Hand-over note, visit to a power company's service department

They want a wheeled inspection patrol robot for switch, relay and control rooms. People now walk these rooms every shift to read meters, feel for hot spots and check the air. We'd build about 60 a year. It's a premium product: reliability sells it, but the number won't pay for injection moulds or press tools. We are a sheet-metal and machining shop, and two fitters assemble everything with hand tools.

What they need:
- It passes a 550 mm gap between open cabinet doors, turns round in an 800 mm aisle, and can edge sideways up to a panel.
- It patrols at 1 m/s, takes ramps of 20 degrees slowly, and crosses trench covers that stand 10 mm proud.
- Two people can lift it: 45 kg at most.
- Its bay is 1.1 m high, yet the cameras must look at meters from 1.15 m or higher. They see all round, and from floor to ceiling.
- It carries a zoom camera and a thermal imager, up to 0.5 kg together, and logs gas, temperature and humidity. It reports by the plant's Wi-Fi or the mobile network.
- It runs four hours on a charge and docks by itself. Their 24 V docks exist: two sprung pins 60 mm apart, 208 mm above the floor, standing 50 mm out from the dock's face.
- It stops for a person in its way and on touching anything. A standing person must reach a stop button, at least 0.7 m up.
- People will lean on it: 100 N at the base of the camera head and 200 N on a bumper must do no damage.
- Rooms are at 5 to 40 °C, with dust and the odd drip, but no rain or washing.
- One technician changes a battery or a wheel on site.

The designer's answer:

**Getting about in an 800 mm aisle**

The sideways move decides the drive. Skid steering turns on the spot but can't edge sideways. Mecanum wheels can, but they need even grip on all four sets of rollers, and proud trench covers take that away. I choose four driven wheels that each steer by 90 degrees either way. They stand 300 mm apart across and 388 mm along. Turning about the middle, the farthest points are the front bumper's corners, 188 mm out and 300 mm ahead, so the robot sweeps a circle of 708 mm.

I plan for 39 kg. A 20 degree ramp then asks 39 × 9.81 × sin 20° = 131 N. A bought hub motor with a 77 mm tyre radius and 6.5 N m rated gives 84 N, so the rear pair alone manages the ramp. Its power-off brake of 6 N m holds 78 N a wheel. A hub motor also leaves the space between the wheels to the battery.

The steering axis runs through the middle of the tyre. With about 112 N on a rear wheel, friction of 0.8 and at most half the tyre's 46 mm width as lever, scrubbing takes no more than 2.1 N m. A planetary gear motor of 2 N m drives through 21 and 63 teeth, which gives 5.7 N m at 95 % and 120 degrees a second. A motor straight above the axis would be simpler, but it would block the way of the wheel's cable. The spur pair sets it 42 mm aside, and the cable climbs through a hollow kingpin. Two 6805 bearings, 40 mm apart, carry the kingpin in a milled housing on the deck.

The suspension has to turn with the wheel, so it sits inside the fork: two slanted steel struts, two pairs of 37 mm links, and a coil-over on the lower pair. It gives 6 mm of droop and 14 mm of bump. At full bump the tyre's top is 168 mm up, 2 mm under the crown that joins the struts. One wheel on a 10 mm cover twists the four contact points by only 2.5 mm each, so all stay loaded. The column stands at the rear, so the rear springs are 45.7 mm long when free and the front ones 42.6 mm. Both are fitted at 37 mm, and the robot stands level.

**Raising the cameras**

A fixed mast with the lens at 1.15 m would end at about 1.18 m with this head, too high for the bay. It would also keep weight high on ramps. I use a telescopic column of two aluminium extrusions, 124 and 104 mm across, with 350 mm of stroke. The lens stands at 921 mm lowered and 1,271 mm raised; the robot's top is at 955 mm when parked.

Acetal slides guide the tubes, with shims under them for tolerance and wear. When raised, the two rings of slides are 184 mm apart. A push of 100 N at the top of the head's base puts 100 × 646 / 184 = 351 N on the upper ring, or 1.7 MPa on two slides. The outer tube sees about 101 N m at its foot, 2 MPa.

A Tr12x3 spindle lifts about 5 kg, some 50 N. Its worm gear motor of 0.6 N m gives about 400 N at a third efficiency, at 20 mm/s. Screw and worm hold the load without a brake. A belt lift would be faster but would need one.

Pan and tilt each use a small stepper and a 50:1 worm pair. With 0.05 N m at speed and 44 % efficiency, that gives 1.1 N m. Sensors of 0.5 kg at the front of the pods, 57 mm from the tilt axis, ask 0.28 N m. The lead angle of 3.6 degrees keeps the view still without current. A slip ring in the neck lets pan run endlessly; tilt covers 90 degrees up and down.

**A body without moulds**

At 60 a year, bent sheet suits nearly everything large. The deck is 3.04 mm aluminium with upturned side flanges past both axles, so the wheels' loads don't bend a flat plate. The tub and the bumpers' spines hang below it in 2.28 mm. The shell is 1.52 mm sheet, welded and powder coated; it lands on the deck's lips, where four screws hold it. All of it is drawn as flats with straight bends, and clinch nuts give threads in thin sheet.

Crowns, uprights and housings are milled, and kingpins and pins turned. The curved head housing and pods would need moulds, so they are sintered from nylon powder, with screws into metal or inserts. The column's tubes have screw ports in their corners, so their end faces need only sawing and tapping.

The 3.1 kg battery lies low in the tub and slides out sideways behind the left skirt. I estimate 110 W on patrol, and 24 V × 20 Ah = 480 Wh gives 4.4 hours.

The stop button, a release switch and both bumper edges form one chain. When it opens, the drivers brake; a second later a contactor cuts the drives while the computer stays on. Two coiled leads climb inside the column, and the wheels' leads plug in on the crowns.

**Putting it together**

The steering housings go on the bare deck first, then tub, trays and electronics. The column is built on the bench and bolted down, followed by bumpers and forks. The finished shell drops over the deck, and the head goes on last. To change a wheel, the technician pulls its plug and undoes the four screws that hold its upright to the links; the wheel comes off with the upright. Four skirt screws free the battery's door. The top cover is slotted to the rear, so it draws off forward with the head in place.

**Against the brief**

- Gap of 550 mm: met. The body is 452 mm wide, and the tyres reach about 457 mm as they swing round. Switching edges of 10 mm outside them will make it 477 mm.
- Aisle and sideways move: met, 708 mm and 90 degrees of steering.
- Speed: met in the open, 1.2 m/s, but only ahead, on the level, with the column down and the lidar's field free. Within 0.5 m of an obstacle it is 0.08 m/s, and an 800 mm aisle leaves 174 mm a side. So 1 m/s isn't shown there: the slow zone must be reshaped to ignore cabinets alongside.
- Ramp: drive force met. I put the centre of mass 160 mm ahead of the rear axle and 261 mm up, so it tips at about 31 degrees. Ramps over 10 degrees are taken nose uphill at 0.2 m/s; to be tested.
- Trench covers: travel suffices; crossing them at speed is to be tested.
- Mass: 39 kg by estimate, to be weighed with its wiring.
- Bay, camera height and view: met, 955 mm and 1,271 mm, with endless pan and 90 degrees of tilt each way.
- Sensors and reporting: met, except that warm air in the body may falsify temperature and humidity; the probe's place has to be worked out. The gas and climate module sits behind the front grille, and three antennas stand on a bridge.
- Four hours: 4.4 by estimate, to be tested. The scanners and edges asked for below may together draw 480 / 4 − 110 = 10 W, or the battery must grow. That assumes a new one: 8 % of fade uses up the margin, so its size must be set for the end of its life.
- Dock: sizes met; finding the dock and charging are to be tested. The contact plates are 44 × 20 mm at the pins' places. The rear bumper stands 27 mm behind them, within the pins' 50 mm. A flush steel screw head in the middle of a plate would lie just where the pin lands, so each plate's three screws sit at its ends and leave 23 mm clear between them.
- Stopping: partly missed. From 1.2 m/s at 2 m/s² it needs 360 mm, and the bumper edge gives 5 mm. The lidar sees a person, but it is blind over a quarter circle to the rear and scans one plane about half a metre up. A low object can be struck at full speed. Only at the 0.08 m/s used near known obstacles does the edge stop it within its give. On ramps over 10 degrees it brakes at 0.3 m/s², and runs on 67 mm from 0.2 m/s. The edges cover just the front and rear, so a touch at the side or higher up stops nothing. Safety scanners at foot height must watch the full circle, farther out than the robot needs to stop, and switching edges must also run along the sides, outside the tyres' swing, and up the shell, column and head. The 7.5 mm between the column's tubes leaves no room for an edge on the inner one, so the controller lets the robot drive only with the column down.
- Stop button: met, 795 mm.
- Leaning: missed at the head. The tubes and slides are lightly stressed, but the robot tips over sideways first, at 39 × 9.81 × 150 / 861 = 67 N, or 47 N raised, and a fall does damage. The small footprint doesn't excuse that: outriggers must rest on the floor more than 100 × 861 / 383 = 225 mm from the centre of mass all round, and more than 316 mm before the column may rise. How they cross covers and ramps and clear panels, within the 6 kg that they share with the scanners and edges, has to be worked out. The joints at the deck and the 200 N on a bumper are to be tested.
- Rooms: seals, felt and foam keep dust and drips out of the head and the steering gears, to be tested; the body's air slots and the gap round the column are open, so filters and a drip collar must be added and the cooling worked out with them. Heat in the closed zoom pod is my main doubt: I expect 11 to 16 K over the room, which isn't yet shown to suit the camera at 40 °C. Its rating must cover 56 °C, or the pod needs a metal path for the heat.
- Service by one technician: met by the layout for the battery. For a wheel the robot must first be raised on a jack; to be tried.
- Two fitters with hand tools: not shown throughout. Bearing rings, dowels and clinch nuts are pressed in, and the tools for that have to be settled.
- Cost: not costed. No piece needs an injection mould or press tool, but the column's two profiles need extrusion dies.

**Still open**

The model below doesn't have these yet, and all three hold up its release:

- support against tipping
- stopping for low objects, for people behind it and on any touch
- filters on the body's air slots and a drip collar round the column

design.py (build123d, millimetres) builds the pieces and their assembly, and ends with product, the parts list, where each made piece names the folder of its shop programs. Its other words: bodies: what moves as one, the first standing still; rolls: how it runs on the floor; cables: drawn only; order: each copy with the way it comes from, and how far; show: about six seconds of the product at work; along: threaded on before the wire is fixed; yearly: how many are made in a year; spec: the ratings, loads, sizes and flows of such a product; tools: tool points with their payload; tolerances: datums, sizes and fits that matter, by piece. Part 1 of 5:

FILE: design.py
"""Wheeled inspection patrol robot: four steered hub-motor wheels, a lifting column and a pan-tilt camera head."""
from functools import cache
from math import acos, asin, atan2, cos, degrees, hypot, pi, radians, sin, tan

from build123d import *


# ---------------------------------------------------------------- stock and standards
SKIN, SHEET, PLATE = 1.52, 2.28, 3.04  # sheet gauges: covers, chassis boxes, deck and trays
BEND_R = {SKIN: 1.6, SHEET: 2.5, PLATE: 4}  # inside radius of every bend, by gauge
SEAM = 0.2  # gap of a welded seam
PITCH = {2.5: 0.45, 3: 0.5, 4: 0.7, 5: 0.8, 6: 1}  # ISO 261
CLEAR = {2.5: 2.9, 3: 3.4, 4: 4.5, 5: 5.5, 6: 6.6}  # ISO 273
CLINCH = {3: (4.2, 6.3, 1.5), 4: (5.4, 7.9, 2), 5: (6.4, 8.7, 2)}  # hole, body, height
TIGHT = 0.02  # bearing seats (N7) are so much under size
SINK = 2.24  # head of an ISO 10642 screw, in diameters

# ---------------------------------------------------------------- running gear
TRACK, WHEELBASE, AXLES_Y = 300, 388, -2  # AXLES_Y lies midway between the axles
TYRE_R, TYRE_W, RIM_R, TREAD_BLOCKS, TREAD_DEPTH = 77, 46, 60, 36, 2.5
AXLE_D, AXLE_FLATS, AXLE_CORNER, AXLE_COLLAR, STATOR_R = 15, 12, 2.5, 24, 54
AXLE_CAP, AXLE_SPIGOT = (20, 2.3), (11.6, 1.7)  # diameter and height
STEER_DRAWN, STEER_RANGE = 48, 90
UPRIGHT_X, UPRIGHT_W, UPRIGHT_H = (-38, -24), 38, 44
LINK_L, LINK_DROOP, LINK_GAP, LINK_W, LINK_T, LINK_HOLE = 37, 14, 28, 14, 4.76, 4.1
LINK_SWING = (-10, 22)  # degrees from the ride height: 6 mm of droop, 14 of bump
PIN_D, BUSH_D, BUSH_FLANGE, BUSH_L, PIN_PLAY = 8, 10, 1, 4, 0.15
STRUT_T, STRUT_LEAN, STRUT_TOP, STRUT_PITCH = 4.5, 30, (-35, 156), 11
FITTED_D, FITTED_L, FITTED_THREAD, FITTED_SEAT = 6, 8, 9, 4  # the struts' shoulder screws, and the depth of their seat in the crown
STRUT_POSITION, CROWN_POSITION = 0.04, 0.03  # position zones of their holes, so that any strut fits any crown
CROWN_Z, KINGPIN_Z, KINGPIN_FLANGE, KINGPIN_BORE = (170, 185), 183, 46, 16
CROWN_BOLTS = [(x, y) for x in (-16, 16) for y in (-9, 9)]
GEAR_DOWEL, GEAR_DOWEL_HOLE, GEAR_DOWEL_R = (4, 12), 3.97, 18.5
HUB_LEAD, HUB_LEAD_X, WHEEL_PLUG = 6, -19, (11, 36, 7)  # the hub motor's lead, where it leaves the axle; its plug's diameter, length and height
DAMPER_ARM, DOWEL_D, DOWEL_HOLE, DAMPER_EYE, EYE_ROOM = 15, 5, 4.97, 8, 5.2
SPACER_D, SPACER_BACK = 12, 1.5  # ties the struts together between the links
SPRING_D, SPRING_WIRE, SPRING_COILS, SPRING_L, SPRING_SEAT = 18, 2.8, 7, 37, 9
SPRING_FREE = {"Front": 42.6, "Rear": 45.7}  # the rear pair carries the column
BUMP_RUBBER = (4, 10.5, 4.5)
MODULE, GEAR_TEETH, PINION_TEETH, BACKLASH, GEAR_Z = 1, 63, 21, 0.08, (195, 205)
PINION_Z, PINION_TOP = (194.5, 205.5), 214
GEAR_SEAT, PINION_HUB, MOTOR_SHAFT, SET_SCREW_Z = 28, 16, 8, 208.5
KINGPIN_BEARING, KINGPIN_BEARING_Z = (25, 37, 7), (208, 248)  # 6805
HOUSING_ROOF, HOUSING_BOLTS = (207, 213), [(0, -41), (0, 41), (-48, -22), (-48, 22)]
MOTOR_PILOT, MOTOR_PCD = 22, 28  # face of a 36 mm planetary gear motor
MOTOR_FLANGE, FLANGE_SPIGOT = (38, 9), (24, 2)  # diameter and height; the pinion passes through the spigot's bore

# ---------------------------------------------------------------- chassis
DECK_Z, DECK_FLANGE_Z, HATCH = 190, 222, (278, 160)
DECK_X, DECK_LIP, RAIL_HALF, RAIL_BOLT = 199.5, (23, 98), 178, (184, 85)  # the shell clears the deck by 4 a side and lands on its lips
TUB_X, TUB_Y, TUB_Z, TUB_LIP = 154.5, 104, 62, 20
SPINE_X, SPINE_Y, SPINE_LIP = 65, (108, 244), 20
CARRIER_Z, BUMPER_W, BUMPER_H, EDGE_T, BUMPER_Y = 121, 376, 23, 10, (-292, 280)
CARRIER_BOLTS = [(x, y) for x in (-40, 40) for y in (58, 88)]
BATTERY, BATTERY_PLAY, RUNNER, RUNNER_AT = (230, 150, 72), 1, (262, 12, 10), (17, 55)
STRAP_W, STRAP_FLARE, BUFFER, BUFFER_Y = 80, (14, 25), (20, 42), 58
DOOR_W, DOOR_Z, TUB_WAY = 158, (74, 151), (10, 161, 36)  # the battery's door behind the left skirt; x, z and size of the column's cable way
TRAY, TRAY_POST, POST_L = (300, 196), (141, 89), 65
FUSE_AT, FUSE_WALL, FUSE_WINDOW = (-156, 304), (134, 338), (150, 76)  # x and z of the fuse block; width and top of its wall; its window behind the right side panel

# ---------------------------------------------------------------- shell
SHELL_Z, LEDGE_Z, BROW_Z, NOSE_Z, TOP_Z = 170, 328, 356, 378, 432
FRONT_Y, SIDE_X, REAR_Y = -297, 205, 250
FRONT_PLAN = [(75, FRONT_Y), (171.5, -257.5), (SIDE_X, -213.5)]
NOSE_X, NOSE_Y, CHEEK_Y, CHEEK_X = 67, -275, -247, 154
SHOULDER_Y, TOP_X, COVER_GAP = -111, 153, 3.5
RISER_PLAN = [(42, -172), (92, -155), (118, -131), (124, SHOULDER_Y)]
TAIL_PLAN, TAIL_Z = [(SIDE_X, 228), (168, REAR_Y)], (215, 363)
RECESS_Z, RECESS_RUN, RECESS_DEPTH = (203, 295), 78, 8
GRILLE_Z, GRILLE_RUN, GRILLE_SCREW, GRILLE_WASHER = (207, 291), 72, (59, 36.5), (4.3, 9, 0.8)
SLOT, SLOT_ROWS, SLOT_RISE, SLOTS_TO_BEND = (11.5, 4.4), 10, 6.5, 5
LAMP, LAMP_Z, LAMP_SCREW = (31, 114), 249, 62
LENS_FLANGE, LAMP_T, LAMP_EAR = (38, 136, 3), 6, 2
PANEL, PANEL_AT, PANEL_SCREW, RIB = (370, 156), (7, 275.5), (171, 67.5), (51, 19.5)
SILL_X, SILL_Y, SILL_Z, SKIRT = 213, (-209, 248), (147, 168.5), (206, 60)
USB_AT, USB_HOLE = (143, 399), 24
SERVICE, SERVICE_Z, SWITCH_HOLE = (300, 140), 308, 22.3
CONTACT, CONTACT_X, CONTACT_Z, BLOCK, LUG_T = (44, 20), 30, 208, (140, 32, 10), 0.8

# ---------------------------------------------------------------- lidar and antenna bridge
LIDAR_Y, PEDESTAL_Z, PEDESTAL_X, PEDESTAL_Y, PEDESTAL_FACE, PEDESTAL_LEG = -226, 441.5, 65, 49, 42, 21
SHIELD_Z, SHIELD_R = 531, 53
BRIDGE_Z, BRIDGE_SKIRT, WING_LEAN = 535.5, 40, 17.5
BRIDGE_PLAN, BRIDGE_LEG_X = [(79, 12), (161, 108), (161, 252)], (95, 152)
ANTENNA_Y, ANTENNA_PITCH, SMA_HOLE = 29, 55, 6.5
LEAD_HOLE = (45, 65)

# ---------------------------------------------------------------- column
COLUMN_Y, STROKE = 171, 350
OUTER, OUTER_CORNER, OUTER_WALL, OUTER_TOP, GROOVE_X = 124, 10, 2.5, 757, 31
INNER, INNER_CORNER, INNER_WALL, INNER_TOP = 104, 6, 2.2, 762
FOOT_T, FOOT_ARM, CAP_T, PORT_D = 6.35, (191, 38), 7.94, 9
SLIDE_X, SLIDE_Z, SLIDE_D, SLIDE_PLAY, PEG_D = 37, (215, 749), 14, 0.1, 8
SHIM, WIPER_T = 0.5, 1.5  # shims of 0.1 to 1 under the slides take up the tubes' tolerance, and wear
SPINDLE_AT, SPINDLE_D, SPINDLE_LEAD, NUT_Z, NUT_L = (-25, 3), 12, 3, 684, 24  # Tr12x3
PUSH_D, PUSH_BORE, PLUG, NUT_COLLAR = 28.575, 22.225, (3, 24), 6
CROSS_WASHER = (4.3, 9, 0.8)  # under the nut's two screws, whose tips then stay clear of the spindle
LIMIT_T, LIMIT_LEAD = 5, 3  # each switch trips 3 mm before the hard stop
STRIP_SPRUNG = 1  # degrees; the strip then bows 1.0 into the upper switch's gap of 2.4
GEARBOX_H, GEARBOX_BOLTS, COIL_AT, COIL_WAY = 38, [(-14, -14), (14, -14), (-14, 26), (14, 26)], (22, -22), 22
BOX, BOX_TOP, BOX_SILL, BOX_HOLE = (139, 102), 821, 801, (84, 68)

# ---------------------------------------------------------------- head, about the pan axis
FLANGE, FLANGE_BOLT = (126, 90, 7), (58, 40)
BASE_FOOT, BASE_Z, BASE_TAPER, NECK_D, NECK_Z = (92, 84), 853, 9, 58, 861.5
HEAD_W, HEAD_Z, HEAD_Y, HEAD_R, HEAD_WALL = 122, (863, 955), (-65, 74), 103, 3
VISOR_Z, VISOR_SAG, VISOR_T = (884, 949), (9, 4), 1.5
TILT_Y, TILT_Z = 12, 912
POD, POD_X, POD_R, POD_Y, POD_TAIL, POD_WALL = (72, 84), 99, (19, 14), (-45, -24, 72), (48, 10), 3
LENS_Z, POD_LAMP = 921, (14, 884)
POST_Z, POST_FLANGE, POST_BORE, POST_BOLT_R = (839, 900), (36, 8), 12.6, 14
NECK_SEAL, POD_SEAL, LID_POST, LID_Y = (38, 48, 4), (14.5, 26, 2.2), 8, (-36, -6)
GASKET, GASKET_GAP = 1.5, 1  # foam tape under the lid and the bezels, free and squeezed
PAN_BEARING, PAN_BEARING_Z, TILT_BEARING = (20, 32, 7), (849, 867), (15, 24, 5)  # 6804, 6802
FLOOR_Z, CHEEK_AT, CHEEK_W, CHEEK_TOP, HUB_FLANGE, HUB_BOLT_R = (868, 874), (44, 52), 32, 934, (56, 4), 23.5
WORM_CENTRES, WORM_RATIO, WORM_REACH, TILT_WORM_X, MOTOR_PLATE_T = 23, 50, 26, -33, 7
WORM_BEARING, WORM_BEARING_Z, SUPPORT = (5, 13, 4), (4, 40), (17, 6)  # 695; the support clears the wheel's teeth by 1.9
WORM_MODULE, WORM_LENGTH, WHEEL_FACE, WORM_BACKLASH, WORM_FLOAT = 0.7, 12, 8, 0.06, 0.05  # presets are always approached from one side
WORM_HUB, WORM_SOCKET, PAN_WHEEL_HUB, TILT_WHEEL_HUB, WHEEL_SCREW_AT = (9, 15), 21, 28, 24, 9
HOME_SWITCH, MAGNET, MAGNET_R = (14, 6, 3.5), (3, 2), 15.7
TILT_SHAFT, TILT_COLLAR, TILT_WINDOW, POD_HUB = (17.46, 10, 78), -19, (30, 8, 8), (40, 4, 26, 12)
HEAD_BOARD, MAIN_BOARD, BOARD_T = (104, 44), (140, 80), 1.6

# ---------------------------------------------------------------- sizes that follow
X, Y, Z = Vector(1, 0, 0), Vector(0, 1, 0), Vector(0, 0, 1)
SIDES = (1, -1)
DECK_TOP = DECK_Z + PLATE
FOOT_TOP = DECK_TOP + FOOT_T
CAP_TOP = INNER_TOP + CAP_T
TRAY_Z = (DECK_TOP + PLATE, DECK_TOP + 2 * PLATE + POST_L)  # top faces of the two trays
KINGPIN_TOP = KINGPIN_BEARING_Z[1] + KINGPIN_BEARING[2] + 8
MOTOR_Z = HOUSING_ROOF[1] + MOTOR_FLANGE[1]
GEAR_CENTRES = MODULE * (GEAR_TEETH + PINION_TEETH) / 2
CROWN_W = UPRIGHT_W - 2 * STRUT_T
LINK_Y = UPRIGHT_W / 2 + BUSH_FLANGE + PIN_PLAY
OUTER_PIVOTS = [(sum(UPRIGHT_X) / 2, TYRE_R + s * LINK_GAP / 2) for s in (-1, 1)]
INNER_PIVOTS = [(x - LINK_L * cos(radians(LINK_DROOP)), z + LINK_L * sin(radians(LINK_DROOP))) for x, z in OUTER_PIVOTS]
STRUT_HOLES = [(STRUT_TOP[0] - k * STRUT_PITCH * sin(radians(STRUT_LEAN)), STRUT_TOP[1] - k * STRUT_PITCH * cos(radians(STRUT_LEAN))) for k in range(3)]
DAMPER_TOP = STRUT_HOLES[2]
SPACER_AT = (INNER_PIVOTS[0][0] - SPACER_BACK, INNER_PIVOTS[0][1] + LINK_GAP / 2)
WORM_Z = TILT_Z - WORM_CENTRES
WHEEL_R = WORM_MODULE * WORM_RATIO / 2
WORM_R, WORM_LEAD = WORM_CENTRES - WHEEL_R, pi * WORM_MODULE
LEAD_ANGLE = degrees(atan2(WORM_LEAD, 2 * pi * WORM_R))  # 3.6 degrees: the worms lock themselves
WHEEL_LEAD = 2 * pi * WHEEL_R / tan(radians(LEAD_ANGLE))
OUTER_PORT, INNER_PORT = (OUTER - OUTER_CORNER / 2) / 2 - 5.9, (INNER - INNER_CORNER / 2) / 2 - 4.9


def damper_foot(swing=0):
    """The damper's lower eye, with the links swung up by so many degrees."""
    a = radians(swing - LINK_DROOP)
    return INNER_PIVOTS[0][0] + DAMPER_ARM * cos(a), INNER_PIVOTS[0][1] + DAMPER_ARM * sin(a)


def damper_length(swing=0):
    return hypot(DAMPER_TOP[0] - damper_foot(swing)[0], DAMPER_TOP[1] - damper_foot(swing)[1])


# ================================================================ features
UP, DOWN = (Align.CENTER, Align.CENTER, Align.MIN), (Align.CENTER, Align.CENTER, Align.MAX)
CUT = Mode.SUBTRACT
FLIP = Rot(180, 0, 0)


def seat(x, y, z, out=Z):
    """Where a screw's head bears; the shank points against out."""
    out = Vector(out)
    return Plane((x, y, z), x_dir=X if abs(out.Z) > 0.99 else Z.cross(out), z_dir=out).location


def sunk(seats, depth):
    return [s * Pos(0, 0, -depth) for s in seats]


def behind(seats, grip):
    """Places of the nuts on the far side of the work."""
    return [s * FLIP for s in sunk(seats, grip)]


def corners(x, y):
    return [(a * x, b * y) for a in SIDES for b in SIDES]


def circle(r, count, start=0):
    return [(r * cos(radians(start + 360 * k / count)), r * sin(radians(start + 360 * k / count))) for k in range(count)]


def both(half):
    """An outline from its half on +x."""
    return [*half, *[(-p[0], *p[1:]) for p in reversed(half)]]


def octagon(across, corner):
    a, b = across / 2, across / 2 - corner
    return both([(b, -a), (a, -b), (a, b), (b, a)])


def drill(seats, d, depth, start=0):
    with Locations(*sunk(seats, start)):
        Cylinder(d / 2, depth, align=DOWN, mode=CUT)


def tap(seats, d, depth, start=0):
    """A blind tapped hole, with its tapping drill three pitches deeper."""
    drill(seats, d, depth, start)
    drill(seats, d - PITCH[d], depth + 3 * PITCH[d], start)


def countersink(seats, d, depth):
    drill(seats, CLEAR[d], depth)
    with Locations(*seats):
        Cone(d / 2, SINK * d / 2, (SINK - 1) * d / 2, align=DOWN, mode=CUT)


def turn(*outline, mode=Mode.ADD):
    """Revolves an outline of (radius, height) about z."""
    with BuildSketch(Plane.XZ) as section:
        Polygon(*outline, align=None)
    revolve(section.sketch, Axis.Z, mode=mode)


def block(x, y, z, r=0, mode=Mode.ADD):
    """A block between the given limits, with its upright edges rounded."""
    with BuildSketch(Plane.XY.offset(z[0])) as plan:
        with Locations((sum(x) / 2, sum(y) / 2)):
            RectangleRounded(x[1] - x[0], y[1] - y[0], r) if r else Rectangle(x[1] - x[0], y[1] - y[0])
    extrude(plan.sketch, z[1] - z[0], mode=mode)


def span(size, middle=0):
    return middle - size / 2, middle + size / 2


def slit(*points, width):
    """A narrow cut with round ends along a line of points, for a sketch."""
    for a, b in zip(points, points[1:]):
        SlotCenterPoint(((a[0] + b[0]) / 2, (a[1] + b[1]) / 2), b, width)


def wall(plan, low, high):
    """Upright faces along a line in plan, for fold."""
    return [[(*a, low), (*b, low), (*b, high), (*a, high)] for a, b in zip(plan, plan[1:])]


def fold(t, inside, *faces):
    """Adds a bent sheet of gauge t. Each face lists the corners of one flat, as if the bends were sharp; a fourth number rounds a corner.
    The metal of the first lies toward inside. Each later one is bent from the first earlier one along whose edge it runs, with
    reliefs where that edge goes on; where it meets another one, it stops short by a seam."""
    r = BEND_R[t]
    rims = [[Vector(p[:3]) for p in face] for face in faces]
    sides = lambda rim: list(zip(rim, rim[1:] + rim[:1]))
    normal = lambda rim: sum((a.cross(b) for a, b in sides(rim)), Vector()).normalized()
    patch = lambda a, along, inward, lo, hi, depth: Face(Wire.make_polygon([a + along * s + inward * w for s, w in ((lo, -0.01), (hi, -0.01), (hi, depth), (lo, depth))]))
    if normal(rims[0]).dot(Vector(inside)) > 0:
        rims[0].reverse()
    trims, bends = [[] for _ in faces], []
    for j in range(1, len(rims)):
        for i in range(j):
            for a, b in sides(rims[i]):
                along = (b - a).normalized()
                for c, d in sides(rims[j]):
                    ends = [(p - a).dot(along) for p in (c, d)]
                    lo, hi = max(min(ends), 0), min(max(ends), (b - a).length)
                    if hi - lo < 1 or any((p - a).cross(along).length > 0.01 for p in (c, d)):
                        continue
                    first = not bends or bends[-1][1] != j
                    if first and ends[0] < ends[1]:
                        rims[j] = rims[j][::-1]
                    n, m = normal(rims[i]), normal(rims[j])
                    angle, into = n.get_angle(m), (n.cross(along), along.cross(m))
                    if not first:
                        trims[j].append(patch(a, along, into[1], lo - 2 * t, hi + 2 * t, t * sin(radians(angle)) + SEAM))
                        continue
                    radius = r + t if into[1].dot(n) < 0 else -r
                    back = abs(radius) * tan(radians(angle / 2))
                    for k, inward, limits in ((i, into[0], (0, (b - a).length)), (j, into[1], sorted(ends))):
                        runs_on = lo - limits[0] > 2 * t, limits[1] - hi > 2 * t
                        trims[k].append(patch(a, along, inward, lo - (t if runs_on[0] else 3 * t), hi + (t if runs_on[1] else 3 * t), back))
                        trims[k] += [patch(a, along, inward, s, s + 1.5 * t, back + t) for s, on in zip((lo - 1.5 * t, hi), runs_on) if on]
                    bends.append((i, j, a, along, into, back, radius, angle, lo, hi))
    flats = []
    for face, rim, cuts in zip(faces, rims, trims):
        flat = Face(Wire.make_polygon(rim))
        for p in (p for p in face if len(p) > 3):
            flat = flat.fillet_2d(p[3], [flat.vertices().sort_by_distance(p[:3])[0]])
        flats.append(max(flat.cut(*cuts).faces(), key=lambda f: f.area) if cuts else flat)
    solids = [Solid.extrude(flat, normal(rim) * -t) for flat, rim in zip(flats, rims)]
    for i, j, a, along, into, back, radius, angle, lo, hi in bends:
        for k, inward in zip((i, j), into):
            on = [(Vector(v) - a).dot(along) for v in flats[k].vertices() if (Vector(v) - a - inward * back).cross(along).length < 0.01]
            lo, hi = max(lo, min(on)), min(hi, max(on))
        n, root = normal(rims[i]), a + into[0] * back
        strip = Face(Wire.make_polygon([root + along * s - n * w for s, w in ((lo, 0), (hi, 0), (hi, t), (lo, t))]))
        solids.append(Solid.revolve(strip, angle, Axis(root - n * radius, along if radius > 0 else -along)))
    add(solids)


def facet(a, b, z=0):
    """The upright plane through a and b in plan: x runs from a to b, y up, z outward."""
    along = Vector(b[0] - a[0], b[1] - a[1]).normalized()
    return Plane((*a, z), x_dir=along, z_dir=along.cross(Z))


def on(plane, x, y, out=0):
    return tuple(plane.from_local_coords((x, y, out)))


def opposite(place):
    """The same seat on the other side of the robot."""
    p, n = place.position, Plane(place).z_dir
    return seat(-p.X, p.Y, p.Z, (-n.X, n.Y, n.Z))


def pair(seats):
    return [*seats, *map(opposite, seats)]


def spur_outline(teeth, module=MODULE, backlash=BACKLASH):
    """Involute teeth of 20 degrees, the first on +x, for a sketch."""
    pitch, pressure = module * teeth / 2, radians(20)
    base, root, tip = pitch * cos(pressure), pitch - 1.25 * module, pitch + module
    involute = lambda a: tan(a) - a
    half = lambda r: (pi * module / 2 - backlash) / (2 * pitch) + involute(pressure) - involute(acos(min(base / r, 1)))
    at = lambda r, a: (r * cos(a), r * sin(a))
    low = max(base, root)
    with BuildLine() as outline:
        for k in range(teeth):
            a, step = 2 * pi * k / teeth, 2 * pi / teeth
            for s in SIDES:
                ThreePointArc(*[at(r, a + s * half(r)) for r in (low, (low + tip) / 2, tip)])
                if low > root:
                    Line(at(root, a + s * half(low)), at(low, a + s * half(low)))
            ThreePointArc(at(tip, a - half(tip)), at(tip, a), at(tip, a + half(tip)))
            ThreePointArc(at(root, a + half(low)), at(root, a + step / 2), at(root, a + step - half(low)))
    make_face(outline.edges())


# ================================================================ standard parts
def hex_socket(across, top, depth):
    with BuildSketch(Plane.XY.offset(top)) as key:
        RegularPolygon(across / 2, 6, major_radius=False)
    extrude(key.sketch, -depth, mode=CUT)


def shank(d, length):
    return [(d / 2, 0.1 * d - length), (0.4 * d, -length), (0, -length)]


@cache
def cap_screw(d, length):
    head, key = {2.5: (4.5, 2), 3: (5.5, 2.5), 4: (7, 3), 5: (8.5, 4), 6: (10, 5)}[d]
    with BuildPart() as part:
        turn((0, d), (head / 2 - 0.1 * d, d), (head / 2, 0.9 * d), (head / 2, 0), (d / 2, 0), *shank(d, length))
        hex_socket(key, d, 0.55 * d)
    return part.part


@cache
def button_screw(d, length):
    head, key = {3: (5.7, 2), 4: (7.6, 2.5), 5: (9.5, 3)}[d]
    with BuildPart() as part:
        with BuildSketch(Plane.XZ):
            with BuildLine():
                Polyline((0.4 * d, 0.55 * d), (0, 0.55 * d), *reversed(shank(d, length)), (d / 2, 0), (head / 2, 0), (head / 2, 0.08 * d))
                RadiusArc((0.4 * d, 0.55 * d), (head / 2, 0.08 * d), d)
            make_face()
        revolve(axis=Axis.Z)
        hex_socket(key, 0.55 * d, 0.35 * d)
    return part.part


@cache
def flat_screw(d, length):
    with BuildPart() as part:
        turn((0, 0), (SINK * d / 2, 0), (d / 2, (1 - SINK) * d / 2), *shank(d, length))
        hex_socket({3: 2, 4: 2.5, 5: 3, 6: 4}[d], 0, 0.4 * d)
    return part.part


@cache
def set_screw(d, length):
    with BuildPart() as part:
        turn((0, 0), (d / 2, 0), *shank(d, length))
        hex_socket(d / 2, 0, 0.4 * length)
    return part.part


@cache
def clinch_nut(d):
    hole, body, height = CLINCH[d]
    with BuildPart() as part:
        turn((d / 2, -0.9), (hole / 2, -0.9), (hole / 2, 0), (body / 2, 0), (body / 2, height), (d / 2, height))
    return part.part


@cache
def heat_insert():
    with BuildPart() as part:
        turn((1.5, 0), (2, 0), (2, -4), (1.5, -4))
    return part.part


@cache
def dowel(d, length):
    with BuildPart() as part:
        Cylinder(d / 2, length, align=UP)
        chamfer(part.edges().filter_by(GeomType.CIRCLE), 0.1 * d)
    return part.part


@cache
def ring(bore, outside, height):
    with BuildPart() as part:
        Cylinder(outside / 2, height, align=UP)
        Cylinder(bore / 2, height, align=UP, mode=CUT)
    return part.part


def inner_ring(bore, outside, width):
    return ring(bore, round(bore + 0.32 * (outside - bore), 1), width)


@cache
def outer_ring(bore, outside, width):
    """With the balls and shields, which stand back from the faces."""
    race, lip = round(bore + 0.32 * (outside - bore), 1) / 2 + 0.03, outside / 2 - 0.16 * (outside - bore)
    with BuildPart() as part:
        turn((race, 0.3), (lip, 0.3), (lip, 0), (outside / 2, 0), (outside / 2, width), (lip, width), (lip, width - 0.3), (race, width - 0.3))
    return part.part


def bearing_sleeve(bearing, heights):
    """Stands between two inner rings, so that the nut doesn't load the balls."""
    return ring(bearing[0] + 0.2, bearing[0] + 2.6, heights[1] - heights[0] - bearing[2])


@cache
def hex_nut(bore, across, height):
    with BuildPart() as part:
        with BuildSketch():
            RegularPolygon(across / 2, 6, major_radius=False)
            Circle(bore / 2, mode=CUT)
        extrude(amount=height)
    return part.part


@cache
def lock_nut(bore, outside, height):
    """Slotted shaft nut, DIN 981; its face bears on the inner ring only."""
    with BuildPart() as part:
        turn((bore / 2, 0), (bore / 2 + 2.5, 0), (outside / 2, 1.5), (outside / 2, height), (bore / 2, height))
        with PolarLocations(outside / 2, 4, 45):
            Box(4, 4, height, align=UP, mode=CUT)
    return part.part


# ================================================================ shell: welded from aluminium sheet, ground flush and powder coated
GRILLE_FACET, LAMP_FACET, TAIL_FACET = facet(*FRONT_PLAN[:2]), facet(*FRONT_PLAN[1:]), facet(*TAIL_PLAN)
FACET_TURN = atan2(GRILLE_FACET.x_dir.Y, GRILLE_FACET.x_dir.X)
LAMP_RUN, TAIL_RUN = (hypot(b[0] - a[0], b[1] - a[1]) for a, b in (FRONT_PLAN[1:], TAIL_PLAN))
GRILLE_MID, GRILLE_DEPTH, APRON_RUN = sum(GRILLE_Z) / 2, RECESS_DEPTH - SKIN, 1
LAMPS = pair([seat(*on(LAMP_FACET, LAMP_RUN / 2, LAMP_Z), LAMP_FACET.z_dir), seat(*on(TAIL_FACET, TAIL_RUN / 2, sum(TAIL_Z) / 2), TAIL_FACET.z_dir)])
LAMP_SCREWS = [lamp * Pos(0, s * LAMP_SCREW) for lamp in LAMPS for s in SIDES]
LAMP_NUTS = behind(LAMP_SCREWS, SKIN + LENS_FLANGE[2] + LAMP_EAR)
GRILLE_SCREWS = pair([seat(*on(GRILLE_FACET, GRILLE_SCREW[0], GRILLE_MID + s * GRILLE_SCREW[1], -GRILLE_DEPTH), GRILLE_FACET.z_dir) for s in SIDES])
PANEL_HIGH, PANEL_LOW = (pair([seat(SIDE_X + SKIN, PANEL_AT[0] + s * PANEL_SCREW[0], PANEL_AT[1] + up * PANEL_SCREW[1], X) for s in SIDES]) for up in SIDES)
RAIL_SCREWS = [seat(x, y, DECK_FLANGE_Z + SKIN) for x, y in corners(*RAIL_BOLT)]
COVER_SCREWS = pair([seat(138, -98, TOP_Z)])
BRIDGE_SCREWS = pair([seat(138, 62, TOP_Z - SKIN, -Z), seat(49, 92, TOP_Z - SKIN, -Z)])  # driven from below, into nuts on the bridge's foot
BRIDGE_REAR_SCREWS = pair([seat(114, 238, TOP_Z + SKIN)])
HANDSET_SCREWS = pair([seat(45, 4, TOP_Z - SKIN, -Z)])
PEDESTAL_SCREWS = [seat(x, LIDAR_Y + y, NOSE_Z + SKIN) for x, y in corners(PEDESTAL_X + 9, 13)]
LIDAR_SCREWS = [seat(x, LIDAR_Y + y, PEDESTAL_Z - SKIN, -Z) for x, y in corners(22, 22)]
SHIELD_SCREWS = pair([seat(22, LIDAR_Y + PEDESTAL_Y + SHEET, PEDESTAL_Z - 14, Y)])
SERVICE_SCREWS = [seat(x, REAR_Y + SKIN, SERVICE_Z + s * (SERVICE[1] / 2 - 8), Y) for x in (8 - SERVICE[0] / 2, 0, SERVICE[0] / 2 - 8) for s in SIDES]
RELEASE_SWITCH, MAIN_SWITCH, CHARGE_SOCKET = (seat(x, REAR_Y + SKIN, z, Y) for x, z in ((108, 340), (-108, 340), (-108, 272)))
BLOCK_HOLES = [Pos(s * (BLOCK[0] / 2 - 8), 0) for s in SIDES]
CONTACT_HOLES, STUD_HOLE = [Pos(CONTACT[0] / 2 - 7, s * 5) for s in SIDES], Pos(7 - CONTACT[0] / 2, 0)  # at the ends: the dock's pin lands in the middle
CONTACT_BLOCK = seat(0, REAR_Y + BLOCK[2], CONTACT_Z, Y)
BLOCK_SCREWS = [CONTACT_BLOCK * hole for hole in BLOCK_HOLES]
CONTACTS = pair([seat(CONTACT_X, REAR_Y + BLOCK[2] + PLATE, CONTACT_Z, Y)])
CONTACT_SCREWS = [contact * hole for contact in CONTACTS for hole in CONTACT_HOLES]
CONTACT_STUDS = [contact * STUD_HOLE for contact in CONTACTS]
SKIRT_SCREWS = pair([seat(TUB_X + SKIN, s * 90, z, X) for s in SIDES for z in (76, 134)])
CHIN_SCREWS = pair([seat(SPINE_X + SKIN, -236, z, X) for z in (139, 160)])
ANTENNAS = [seat(k * ANTENNA_PITCH, ANTENNA_Y, BRIDGE_Z) for k in (-1, 0, 1)]
USB = seat(USB_AT[0], SHOULDER_Y, USB_AT[1], -Y)
LIDAR_GROMMET, LEAD_GROMMET = seat(0, LIDAR_Y, NOSE_Z), seat(*LEAD_HOLE, TOP_Z + SKIN)


def recess_line(depth, run):
    """The nose's three front facets in plan, so far behind the wall, out to run along the slanted ones."""
    return both([on(GRILLE_FACET, run, 0, -depth)[:2], on(GRILLE_FACET, depth * tan(FACET_TURN / 2), 0, -depth)[:2]])


def nose_window(run, low, high):
    """A window across the three front facets, its ends square to the slanted ones."""
    with BuildSketch(Plane.XY.offset(low)) as plan:
        Polygon(*recess_line(-5, run), *reversed(recess_line(20, run)), align=None)
    extrude(plan.sketch, high - low, mode=CUT)


def lamp_windows(lamps):
    for lamp in lamps:
        with BuildSketch(Plane(lamp)) as window:
            SlotOverall(LAMP[1], LAMP[0], rotation=90)
            with GridLocations(0, 2 * LAMP_SCREW, 1, 2):
                Circle(CLEAR[3] / 2)
        extrude(window.sketch, -SKIN, mode=CUT)


@cache
def make_shell_front():
    top, (x, y) = LEDGE_Z - SKIN, FRONT_PLAN[0]
    end = on(LAMP_FACET, LAMP_RUN - SKIN * 0.6 - SEAM, 0)[:2]
    plan = [*FRONT_PLAN[:2], end]
    with BuildPart() as part:
        fold(SKIN, Y, both([(x, y, SHELL_Z), (x, y, top), (NOSE_X, y, top), (NOSE_X, y, BROW_Z - 0.75 * SKIN)]),
             *wall(plan, SHELL_Z, top), *wall([(-x, y) for x, y in plan], SHELL_Z, top))
        nose_window(RECESS_RUN, *RECESS_Z)
        nose_window(APRON_RUN, SHELL_Z, RECESS_Z[0])  # the apron is welded in here
        lamp_windows(LAMPS[::2])
    return part.part


@cache
def make_apron():
    """The wall under the grille, between the front's two slanted facets."""
    with BuildPart() as part:
        block(span(2 * (FRONT_PLAN[0][0] + 0.3)), (FRONT_Y, FRONT_Y + SKIN), (SHELL_Z, RECESS_Z[0]))
    return part.part


@cache
def make_left_shell_side():
    front, (_, tail), eave = FRONT_PLAN[2][1], TAIL_PLAN[0], NOSE_Z - SKIN
    lip = (SHOULDER_Y + 8, REAR_Y - 8)
    with BuildPart() as part:
        fold(SKIN, -X, [(SIDE_X, y, z) for y, z in [(front, SHELL_Z), (REAR_Y, SHELL_Z), (REAR_Y, TAIL_Z[0]), (tail, TAIL_Z[0]), (tail, TAIL_Z[1]), (REAR_Y, TAIL_Z[1]),
                                                    (REAR_Y, eave), (front, eave)]],
             [(x, y, eave) for x, y in [(SIDE_X, lip[0]), (SIDE_X, lip[1]), (SIDE_X - 14, lip[1]), (SIDE_X - 14, lip[0])]])  # stiffening lip
        drill(PANEL_HIGH[:2] + PANEL_LOW[:2], CLINCH[4][0], SKIN, SKIN)
    return part.part


@cache
def make_right_shell_side():
    with BuildPart() as part:
        add(mirror(make_left_shell_side(), Plane.YZ, mode=Mode.PRIVATE))
        with BuildSketch(Plane.YZ.offset(-SIDE_X)):
            with Locations((0, FUSE_AT[1])):
                RectangleRounded(*FUSE_WINDOW, 8)
        extrude(amount=SKIN, mode=CUT)
    return part.part


@cache
def make_shell_rail():
    """Welded inside the shell's side; it lands on the deck's flange, and its two lugs are screwed to the lip there."""
    x, y, z, (bolt, at) = SIDE_X - 2 * SKIN, RAIL_HALF, DECK_FLANGE_Z + SKIN, RAIL_BOLT
    edge, tip = DECK_X - 8, bolt - 7
    half = [(edge, at - 10), (tip, at - 10, 4), (tip, at + 10, 4), (edge, at + 10), (edge, y), (x, y)]
    with BuildPart() as part:
        fold(SKIN, -Z, [(p[0], s * p[1], z, *p[2:]) for s in SIDES for p in half[::s]], *wall([(x, -y), (x, y)], z, z + 14))
        drill(RAIL_SCREWS[:2], CLEAR[5] + 1, SKIN)
    return part.part


@cache
def make_ledge():
    """Lies on the front wall and carries the cheek; turned over for the right side."""
    with BuildPart() as part:
        with BuildSketch():
            Polygon((NOSE_X, FRONT_Y), *FRONT_PLAN[:2], on(LAMP_FACET, LAMP_RUN - 2.5, 0)[:2], (SIDE_X - 6, FRONT_PLAN[2][1] + 4), (CHEEK_X - 3, CHEEK_Y + 8),
                    (NOSE_X - 6, CHEEK_Y + 8), (NOSE_X - 6, FRONT_Y + SKIN), (NOSE_X, FRONT_Y + SKIN), align=None)
        extrude(amount=SKIN / 2, both=True)
    return part.part


@cache
def make_left_cheek():
    top, slope = NOSE_Z - SKIN, SKIN * 1.5
    outer = facet((CHEEK_X, CHEEK_Y), FRONT_PLAN[2])
    end = on(outer, hypot(SIDE_X - CHEEK_X, FRONT_PLAN[2][1] - CHEEK_Y) - SKIN - SEAM, 0)[:2]
    with BuildPart() as part:
        fold(SKIN, Y, *wall([(NOSE_X, CHEEK_Y), (CHEEK_X, CHEEK_Y), end], LEDGE_Z, top),
             [(NOSE_X, y, z) for y, z in [(CHEEK_Y, LEDGE_Z), (CHEEK_Y, top), (NOSE_Y - SKIN + slope, top), (FRONT_Y + SKIN, BROW_Z + SKIN - slope), (FRONT_Y + SKIN, LEDGE_Z)]])
    return part.part


@cache
def make_right_cheek():
    with BuildPart() as part:
        add(mirror(make_left_cheek(), Plane.YZ, mode=Mode.PRIVATE))
    return part.part


@cache
def make_nose_deck():
    inside = [(x - 3, y + 7) for x, y in RISER_PLAN]
    with BuildPart() as part:
        fold(SKIN, -Z, [(x, y, NOSE_Z) for x, y in both([(NOSE_X, NOSE_Y), (NOSE_X, CHEEK_Y), (CHEEK_X, CHEEK_Y), FRONT_PLAN[2], (SIDE_X, SHOULDER_Y + 5),
                                                         (inside[-1][0], SHOULDER_Y + 5), *inside[-2::-1]])],
             both([(NOSE_X, NOSE_Y, NOSE_Z), (NOSE_X, FRONT_Y, BROW_Z)]))
        drill(PEDESTAL_SCREWS, CLINCH[3][0], SKIN, SKIN)
        drill([LIDAR_GROMMET], 16, SKIN)
    return part.part


@cache
def make_riser():
    """The step from the nose deck up to the cover, with a shoulder each side."""
    top, low = TOP_Z - SKIN, TOP_Z - SKIN - COVER_GAP
    x, edge = RISER_PLAN[-1][0], TOP_X - 5
    with BuildPart() as part:
        faces = wall([(-RISER_PLAN[0][0], RISER_PLAN[0][1]), RISER_PLAN[0]], NOSE_Z, low)
        for s in SIDES:
            faces += wall([(s * a, b) for a, b in RISER_PLAN], NOSE_Z, low)
            faces.append([(s * a, SHOULDER_Y, z) for a, z in [(x, NOSE_Z), (SIDE_X - 6, NOSE_Z), (edge, top), (x + 5, top), (x + 5, low), (x, low)]])
            faces.append([(s * a, y, top) for a, y in [(x + 5, SHOULDER_Y), (edge, SHOULDER_Y), (edge, SHOULDER_Y + 22), (x + 5, SHOULDER_Y + 22)]])
        fold(SKIN, Y, *faces)
        drill([USB], USB_HOLE, SKIN)
        drill(COVER_SCREWS, CLINCH[4][0], SKIN, SKIN)
    return part.part


@cache
def make_rear_wall():
    x, top, (low, high) = SIDE_X - SKIN, TOP_Z - SKIN, TAIL_Z
    root, tip = TAIL_PLAN[1], on(TAIL_FACET, SKIN * 1.3, 0)[:2]
    with BuildPart() as part:
        fold(SKIN, -Y, [(a, REAR_Y, z) for a, z in both([(x, SHELL_Z), (x, low), (root[0] - 3, low), (root[0] - 3, low + SKIN), (root[0], low + SKIN), (root[0], high - SKIN),
                                                         (root[0] - 3, high - SKIN), (root[0] - 3, high), (x, high), (x, NOSE_Z - SKIN), (x - 2, NOSE_Z), (TOP_X - 2, top)])],
             [(a, y, top) for a, y in both([(TOP_X - 8, REAR_Y), (TOP_X - 8, REAR_Y - 21), (OUTER / 2 + 8, REAR_Y - 21), (OUTER / 2 + 2, REAR_Y - 12)])],
             *[face for s in SIDES for face in wall([(s * root[0], root[1]), (s * tip[0], tip[1])], low + SKIN, high - SKIN)])
        lamp_windows(LAMPS[1::2])
        with BuildSketch(Plane.XZ.offset(-REAR_Y)):
            with Locations((0, SERVICE_Z)):
                RectangleRounded(SERVICE[0] - 32, SERVICE[1] - 32, 6)
        extrude(amount=SKIN, mode=CUT)
        drill(SERVICE_SCREWS, CLINCH[4][0], SKIN, SKIN)
        drill(BLOCK_SCREWS, CLINCH[4][0], SKIN, BLOCK[2])
        drill(CONTACT_STUDS, 18, SKIN, BLOCK[2] + PLATE)
        drill(BRIDGE_REAR_SCREWS, CLINCH[4][0], SKIN, 2 * SKIN)
    return part.part


@cache
def make_tail_shelf():
    """Closes the notch of a rear corner above and below its lamp."""
    (x0, y0), (x1, y1) = TAIL_PLAN
    with BuildPart() as part:
        with BuildSketch():
            Polygon((x0, y0 + SEAM), (x0, y1), (x1 - 3 + SEAM, y1), (x1 - 3 + SEAM, y1 - 3), (x0 - 5, y0 + SEAM), align=None)
        extrude(amount=SKIN / 2, both=True)
    return part.part


@cache
def make_grille_pan():
    """The floor and the two end walls of the grille's recess."""
    floor = recess_line(RECESS_DEPTH, RECESS_RUN)
    ends = recess_line(SKIN, RECESS_RUN)
    with BuildPart() as part:
        fold(SKIN, Y, *wall(floor[1:3], *RECESS_Z), *wall([floor[1], floor[0], ends[0]], *RECESS_Z), *wall([floor[2], floor[3], ends[3]], *RECESS_Z))
        nose_window(GRILLE_SCREW[0] - 9, GRILLE_MID - 33, GRILLE_MID + 33)
        nose_window(GRILLE_SCREW[0] + 7, GRILLE_MID - 28, GRILLE_MID + 28)
        for s in SIDES:
            block(span(4, s * 68), span(SKIN, FRONT_Y + RECESS_DEPTH + SKIN / 2), RECESS_Z)  # ties across the window
        drill(GRILLE_SCREWS, CLINCH[4][0], SKIN, SKIN)
    return part.part


@cache
def make_grille_shelf():
    with BuildPart() as part:
        with BuildSketch():
            Polygon(*recess_line(SKIN + SEAM / 2, RECESS_RUN + SKIN), *reversed(recess_line(RECESS_DEPTH + SKIN, RECESS_RUN + SKIN)), align=None)
        extrude(amount=SKIN)
    return part.part


GRILLE_BEND = recess_line(GRILLE_DEPTH, GRILLE_RUN)[1]
SLOT_PITCH, TIE_HALF = GRILLE_BEND[0] / SLOTS_TO_BEND, 2 * SLOT_RISE - SLOT[1] / 2
SLOT_HEIGHTS = [GRILLE_MID + ((SLOT_ROWS - 1) / 2 - row) * SLOT_RISE for row in range(SLOT_ROWS)]


@cache
def make_grille():
    line = recess_line(GRILLE_DEPTH, GRILLE_RUN)
    wing = lambda a, b: [(*a, GRILLE_Z[0]), (*b, GRILLE_Z[0], 5), (*b, GRILLE_Z[1], 5), (*a, GRILLE_Z[1])]
    slots = []
    for row, z in enumerate(SLOT_HEIGHTS):
        for k in range(10 - row % 2):
            past = k + row % 2 / 2 - SLOTS_TO_BEND
            past *= 1.08 if abs(past) < 1 else 1  # the slots beside a bend keep clear of it
            angle = FACET_TURN * ((past > 0) + (past >= 0)) / 2
            place = seat(GRILLE_BEND[0] + past * SLOT_PITCH * cos(angle), GRILLE_BEND[1] + past * SLOT_PITCH * sin(angle), z, (sin(angle), -cos(angle), 0))
            slots += pair([place]) if k or row % 2 else [place]
    with BuildPart() as part:
        fold(SKIN, Y, *wall(line[1:3], *GRILLE_Z), wing(line[1], line[0]), wing(line[2], line[3]))
        with BuildSketch(mode=Mode.PRIVATE) as slot:
            SlotOverall(*SLOT)
        punch = extrude(slot.sketch, 3 * SKIN, both=True, mode=Mode.PRIVATE)
        with Locations(*slots):
            add(punch, mode=CUT)
        drill(GRILLE_SCREWS, CLEAR[4], SKIN)
    return part.part


@cache
def make_lamp_lens():
    width, length, t = LENS_FLANGE
    with BuildPart() as part:
        block(span(width), span(length), (-t, 0), 8)
        with BuildSketch():
            SlotOverall(LAMP[1] - 0.6, LAMP[0] - 0.6, rotation=90)
        extrude(amount=SKIN)
        drill([Pos(0, s * LAMP_SCREW) for s in SIDES], CLEAR[3], t)
    return part.part


@cache
def make_side_panel():
    """Lies in x (along the robot) and y (up), on z = 0; the rib stands out along z."""
    (length, height), (rib, out) = PANEL, RIB
    a, b, c, top = length / 2, height / 2, rib / 2, out + SKIN
    with BuildPart() as part:
        faces = [[(x, y, top) for x, y in both([(a, -c), (a, c)])]]
        for s in SIDES:
            faces.append(both([(a - 3, s * c, top), (a - 3, s * c, SKIN)]))
            faces.append([(x, s * y, SKIN) for x, y in both([(a - 3, c), (a, c + 6), (a, b - 9), (a - 9, b)])])
            faces.append([(s * a, y, z) for y, z in [(4 - c, top), (c - 4, top), (c - 4, 1), (4 - c, 1)]])
        fold(SKIN, -Z, *faces)
        with BuildSketch(Plane.XY.offset(top)):
            slit((142, 16), (169, 16), (169, -12), (142, -12), width=2)
            slit((127, 16), (14, 16), width=2)
            slit((127, -12), (95, -12), (84, -17), (14, -17), width=2)
            with Locations((132, 2.5)):
                with GridLocations(10.4, 10.4, 6, 2):
                    Circle(3)
            mirror(about=Plane.YZ)
            with Locations((0, 1)):
                RectangleRounded(74, 15, 4)
        extrude(amount=-SKIN, mode=CUT)
        drill([Pos(x, y, SKIN) for x, y in corners(*PANEL_SCREW)], CLEAR[4], SKIN)
    return part.part

@cache
def make_left_sill():
    """The sill under the shell's edge and the skirt over the tub's side, in one piece."""
    x, (front, rear), (low, top), half = TUB_X + SKIN, SILL_Y, SILL_Z, SKIRT[0] / 2
    with BuildPart() as part:
        fold(SKIN, Z, [(a, y, top - SKIN) for a, y in [(x, -half), (SILL_X - 22, -half), (SILL_X - 14, -half - 8), (SILL_X - 14, front), (SILL_X - SKIN, front), (SILL_X - SKIN, rear),
                                                       (SILL_X - 14, rear), (SILL_X - 14, half + 8), (SILL_X - 22, half), (x, half)]],
             [(SILL_X - SKIN, front, top - SKIN), (SILL_X - SKIN, rear, top - SKIN), (SILL_X - SKIN, rear, low, 3), (SILL_X - SKIN, front, low, 8)],
             [(x, -half, top - SKIN), (x, half, top - SKIN), (x, half, SKIRT[1], 8), (x, -half, SKIRT[1], 8)])
        drill(SKIRT_SCREWS[:4], CLEAR[4], SKIN)
    return part.part


@cache
def make_right_sill():
    with BuildPart() as part:
        add(mirror(make_left_sill(), Plane.YZ, mode=Mode.PRIVATE))
    return part.part


@cache
def make_chin():
    x, low, high = SPINE_X + SKIN, (-249, 130), (-269, SHELL_Z + 2)
    with BuildPart() as part:
        fold(SKIN, Y, both([(x, *low), (x, *high)]), *[[(s * x, *low), (s * x, *high), (s * x, -228, high[1], 4), (s * x, -228, low[1], 4)] for s in SIDES])
        drill(CHIN_SCREWS, CLEAR[4], SKIN)
    return part.part


@cache
def column_slot():
    """Open to the rear, so that cover and bridge lift and draw off forward with the head in place."""
    with BuildSketch() as slot:
        with Locations((0, COLUMN_Y)):
            Polygon(*octagon(OUTER + 2, OUTER_CORNER), align=None)
            Rectangle(OUTER + 2, OUTER, align=(Align.CENTER, Align.MIN))
    return slot.sketch


@cache
def make_top_cover():
    rear, eave = BRIDGE_PLAN[2][1], NOSE_Z + 0.75 * SKIN
    with BuildPart() as part:
        fold(SKIN, -Z, [(x, y, TOP_Z) for x, y in both([*RISER_PLAN, (TOP_X, SHOULDER_Y), (TOP_X, rear)])],
             *[[(s * TOP_X, SHOULDER_Y, TOP_Z), (s * TOP_X, rear, TOP_Z), (s * SIDE_X, rear, eave), (s * SIDE_X, SHOULDER_Y, eave)] for s in SIDES])
        extrude(Pos(0, 0, TOP_Z) * column_slot(), -SKIN, mode=CUT)
        drill(COVER_SCREWS, CLEAR[4], SKIN)
        drill(BRIDGE_SCREWS, CLEAR[4], SKIN)
        drill(BRIDGE_REAR_SCREWS, CLEAR[4], SKIN, SKIN)
        drill(HANDSET_SCREWS, CLEAR[3], SKIN)
        drill([LEAD_GROMMET], 28, SKIN, SKIN)
    return part.part


@cache
def make_service_panel():
    with BuildPart() as part:
        with BuildSketch(Plane.XZ.offset(-REAR_Y)):
            with Locations((0, SERVICE_Z)):
                RectangleRounded(*SERVICE, 6)
                with GridLocations(52, 9, 3, 9):
                    SlotOverall(44, 4, mode=CUT)
        extrude(amount=-SKIN)
        drill(SERVICE_SCREWS, CLEAR[4], SKIN)
        drill([RELEASE_SWITCH, MAIN_SWITCH], SWITCH_HOLE, SKIN)  # IEC 60947-5-1 cut-out
        drill([CHARGE_SOCKET], 16.2, SKIN)  # GX16
    return part.part


@cache
def make_contact_block():
    length, height, t = BLOCK
    with BuildPart() as part:
        block(span(length), span(height), (-t, 0), 4)
        drill(BLOCK_HOLES, CLEAR[4], t)
        drill([Pos(s * CONTACT_X, 0) * STUD_HOLE for s in SIDES], 13, t)
        drill([Pos(s * CONTACT_X) * hole for s in SIDES for hole in CONTACT_HOLES], 3, t)
    return part.part


@cache
def make_charging_contact():
    with BuildPart() as part:
        block(span(CONTACT[0]), span(CONTACT[1]), (-PLATE, 0), 3)
        countersink(CONTACT_HOLES, 3, PLATE)
        countersink([STUD_HOLE], 3, PLATE)  # stud for the lead's lug
    return part.part


@cache
def make_contact_lug():
    """A ring lug whose barrel is bent up."""
    with BuildPart() as part:
        Cylinder(3, LUG_T, align=UP)
        block((0, 4.8), span(2.6), (0, LUG_T))
        with Locations((4.7, 0)):
            Cylinder(1.4, 9, align=UP)
        Cylinder(1.6, LUG_T, align=UP, mode=CUT)
    return part.part


# ================================================================ lidar pedestal and antenna bridge
@cache
def make_pedestal():
    x, y, face, leg, top, foot = PEDESTAL_X, PEDESTAL_Y, PEDESTAL_FACE, PEDESTAL_LEG, PEDESTAL_Z, NOSE_Z + SKIN
    quarter = [(face, -y, top), (face + 2, -leg - 5, top, 12), (x, -leg, top)]
    with BuildPart() as part:
        faces = [both([*quarter, *[(p[0], -p[1], *p[2:]) for p in reversed(quarter)]])]
        for s in SIDES:
            faces.append([(a, s * y, z) for a, z in both([(face, top), (face, NOSE_Z + 10), (face - 9, NOSE_Z + 0.5)])])
            faces.append([(s * x, b, z) for b, z in [(-leg, top), (leg, top), (leg, foot), (-leg, foot)]])
            faces.append([(s * x, -leg, foot), (s * x, leg, foot), (s * (x + 19), leg, foot, 9), (s * (x + 19), -leg, foot, 9)])
        fold(SKIN, -Z, *faces)
        for s, sizes in ((1, (30, 14, -1)), (-1, (14, -1))):
            with BuildSketch(Plane.XZ.offset(s * y)):
                for k in sizes:
                    Polygon((-30, 400 + k), (k, 400 + k), (k, 389), (k - 4.5, 389), (k - 4.5, 395.5 + k), (-30, 395.5 + k), align=None)
            extrude(amount=-s * SKIN, mode=CUT)
        with BuildSketch(Plane.YZ):
            with Locations((0, 411)):
                with GridLocations(22, 0, 2, 1):
                    SlotOverall(42, 4, rotation=90)
        extrude(amount=x, both=True, mode=CUT)
        here = Pos(0, -LIDAR_Y)
        drill([here * s for s in PEDESTAL_SCREWS + LIDAR_SCREWS], CLEAR[3], SKIN)
        drill([here * s for s in SHIELD_SCREWS], CLINCH[3][0], SKIN, SHEET)
        drill([Pos(0, 0, top)], 16, SKIN)
    return part.part


@cache
def make_sun_shield():
    y, half, low = PEDESTAL_Y + SHEET, 44, PEDESTAL_Z - 22
    with BuildPart() as part:
        fold(SHEET, -Z, [(-SHIELD_R, -SHIELD_R, SHIELD_Z, SHIELD_R - 0.5), (SHIELD_R, -SHIELD_R, SHIELD_Z, SHIELD_R - 0.5), (SHIELD_R, 20, SHIELD_Z, 60), (half, y, SHIELD_Z),
                        (-half, y, SHIELD_Z), (-SHIELD_R, 20, SHIELD_Z, 60)],
             [(p[0], y, *p[1:]) for p in both([(half, SHIELD_Z), (half, SHIELD_Z - 7), (17, SHIELD_Z - 28, 8), (17, PEDESTAL_Z + 14, 8), (38, PEDESTAL_Z), (38, low, 4)])])
        with BuildSketch(Plane.XZ.offset(-y)):
            with Locations((0, 478)):
                SlotOverall(52, 19, rotation=90)
        extrude(amount=SHEET, mode=CUT)
        drill([Pos(0, -LIDAR_Y) * s for s in SHIELD_SCREWS], CLEAR[3], SHEET)
    return part.part


WING_RUN = Vector(BRIDGE_PLAN[1]) - Vector(BRIDGE_PLAN[0])
WING = Plane((*BRIDGE_PLAN[0], BRIDGE_Z), x_dir=WING_RUN, z_dir=WING_RUN.normalized().cross(Z) * cos(radians(WING_LEAN)) + Z * sin(radians(WING_LEAN)))
WING_FOOT, WING_DROP = (31, 76), BRIDGE_Z - TOP_Z - SKIN - 0.5


def on_wing(run, drop, side=1):
    x, y, z = on(WING, run, -drop / cos(radians(WING_LEAN)))
    return side * x, y, z


@cache
def make_antenna_bridge():
    (x0, y0), (x1, y1), (_, y2) = BRIDGE_PLAN
    low, out = BRIDGE_Z - BRIDGE_SKIRT, BRIDGE_SKIRT * tan(radians(WING_LEAN))
    first, last = out * WING_RUN.X / WING_RUN.Y, WING_RUN.length - out * WING_RUN.Y / WING_RUN.X
    gap = OUTER / 2 + 9
    with BuildPart() as part:
        faces = [[(x, y, BRIDGE_Z) for x, y in both([*BRIDGE_PLAN, (BRIDGE_LEG_X[0], y2), (BRIDGE_LEG_X[0], y2 - 12), (gap, COLUMN_Y + 20), (gap, COLUMN_Y - gap + 14), (gap - 14, COLUMN_Y - gap)])],
                 [(p[0], y0, *p[1:]) for p in both([(x0, BRIDGE_Z), (on_wing(first, BRIDGE_SKIRT)[0], low), (60, low, 12), (45, BRIDGE_Z - 15, 12)])]]
        for s in SIDES:
            faces.append([on_wing(*p, s) for p in [(0, 0), (first, BRIDGE_SKIRT), (first + 10, BRIDGE_SKIRT), (WING_FOOT[0], WING_DROP), (WING_FOOT[1], WING_DROP),
                                                   (last - 18, BRIDGE_SKIRT), (last, BRIDGE_SKIRT), (WING_RUN.length, 0)]])
            faces.append([(s * x1, y1, BRIDGE_Z), (s * x1, y2, BRIDGE_Z), (s * x1, y2, low), on_wing(last, BRIDGE_SKIRT, s)])
            faces += wall([(s * BRIDGE_LEG_X[0], y2), (s * BRIDGE_LEG_X[1], y2)], TOP_Z + SKIN, BRIDGE_Z)
        fold(SKIN, -Z, *faces)
        with BuildSketch(*pair([seat(*on_wing(55, 50), WING.z_dir)])):
            Ellipse(8.5, 30)
        extrude(amount=-SKIN, mode=CUT)
        drill(pair([seat(x0 - 0.5, y0 + 3.5, BRIDGE_Z), seat(x1 - 3.5, y1, BRIDGE_Z)]), 2, 2 * SKIN)  # corner reliefs
        drill(ANTENNAS, SMA_HOLE, SKIN)  # SMA bulkhead
        drill(pair([seat(114, 236, BRIDGE_Z)]), 12, SKIN)
    return part.part


@cache
def make_bridge_foot():
    front, rear = (on_wing(run, WING_DROP + 3) for run in (WING_FOOT[0] - 2, WING_FOOT[1]))
    with BuildPart() as part:
        with BuildSketch(Plane.XY.offset(TOP_Z)):
            Polygon(*both([front[:2], rear[:2], (rear[0], BRIDGE_PLAN[2][1])]), align=None)
            add(column_slot(), mode=CUT)
        extrude(amount=SKIN)
        drill(BRIDGE_SCREWS, CLINCH[4][0], SKIN, SKIN)
        drill(BRIDGE_REAR_SCREWS, CLEAR[4], SKIN)
        drill([LEAD_GROMMET], 22, SKIN)
    return part.part


# ================================================================ bought parts of the shell
@cache
def make_lidar():
    with BuildPart() as part:
        block(span(60), span(60), (0, 46), 5)
        fillet(part.edges().group_by(Axis.Z)[-1], 2)
        with Locations(*[(x, y, 36) for x in (-30, 30) for y in (-19, -15, -11, 11, 15, 19)]):
            Box(1.2, 1.6, 10, align=UP, mode=CUT)
        with Locations(*corners(30, 30)):
            Box(12, 12, 2, align=UP, mode=CUT)
        drill([seat(x, -30, 25, -Y) for x in (-9, 9)], 2, 0.6)
        drill([seat(x, y, 0, -Z) for x, y in corners(22, 22)], 3, 6)
    return part.part


@cache
def make_lidar_hood():
    with BuildPart() as part:
        block(span(54), span(54), (0, 2.5), 6)
        turn((0, 2.5), (26.5, 2.5), (24.5, 32), (25.5, 32.5), (25.5, 37), (0, 37))
    return part.part


@cache
def make_antenna():
    with BuildPart() as part:
        turn((3.175, 0), (6, 0), (6.5, 1), (6.5, 9), (6, 9.5), (6, 10.5), (6.5, 11), (6.5, 26), (6.1, 26.5), (6.5, 27), (6.2, 110), (5, 132), (3.4, 155), (2.6, 194), (1.6, 197), (0, 197),
             (0, 6), (3.175, 6))
        with Locations((0, -6, 31)):
            Box(4, 3, 9, mode=CUT)
    return part.part


@cache
def make_short_antenna():
    with BuildPart() as part:
        turn((3.175, 0), (6, 0), (6.5, 1), (6.5, 9), (6, 9.5), (6.5, 10), (6.5, 52), (3.8, 59), (3.5, 78), (3, 80), (2.5, 152), (3.2, 153), (3.2, 159), (0, 159), (0, 6), (3.175, 6))
    return part.part


@cache
def make_antenna_socket():
    with BuildPart() as part:
        with BuildSketch(Plane.XY.offset(-SKIN)):
            RegularPolygon(4, 6, major_radius=False)
        extrude(amount=-2)
        turn((0, 10), (3.175, 10), (3.175, -SKIN - 2), (2, -SKIN - 2), (2, -12), (0, -12))
    return part.part


@cache
def make_handset():
    """Lies along x; its keys are on the sloping face."""
    outline = [(-6, 0), (-9, 5), (15, 25), (24, 24), (26, 17), (9, 0)]
    keys = Plane((0, 3, 15), x_dir=X, z_dir=(0, -20, 24))
    with BuildPart() as part:
        with BuildSketch(Plane.YZ) as section:
            Polygon(*outline, align=None)
            fillet(section.vertices(), 2)
        extrude(amount=72, both=True)
        with BuildSketch(keys):
            with Locations((12, 0)):
                with GridLocations(15, 0, 6, 1):
                    RectangleRounded(12.5, 13, 2)
        extrude(amount=0.6)
        drill([Pos(0, 0, -TOP_Z) * s for s in HANDSET_SCREWS], 3, 6, SKIN)
    return part.part


@cache
def make_usb_socket():
    with BuildPart() as part:
        turn((0, 2.5), (16, 2.5), (17, 1.5), (17, 0), (USB_HOLE / 2 - 0.1, 0), (USB_HOLE / 2 - 0.1, -26), (0, -26))
        with BuildSketch(Plane.XY.offset(2.5)):
            with Locations((0, 5)):
                Rectangle(13, 5.8)  # USB A
                Rectangle(11, 1.8, mode=CUT)
            with Locations((0, -6)):
                SlotOverall(8.9, 3.2)  # USB C
        extrude(amount=-8, mode=CUT)
    return part.part


@cache
def make_lamp_module():
    with BuildPart() as part:
        block(span(26), span(LENS_FLANGE[1]), (-LAMP_EAR, 0), 6)
        block(span(24), span(LAMP[1] - 2), (-LAMP_T, 0), 6)
        block(span(18), span(LAMP[1] - 8), (-2, 0), 4, CUT)
        drill([Pos(0, s * LAMP_SCREW) for s in SIDES], CLEAR[3], LAMP_EAR)
    return part.part


@cache
def make_light_bar():
    with BuildPart() as part:
        block(span(130), span(2 * TIE_HALF), (-10, 0), 3)
    return part.part
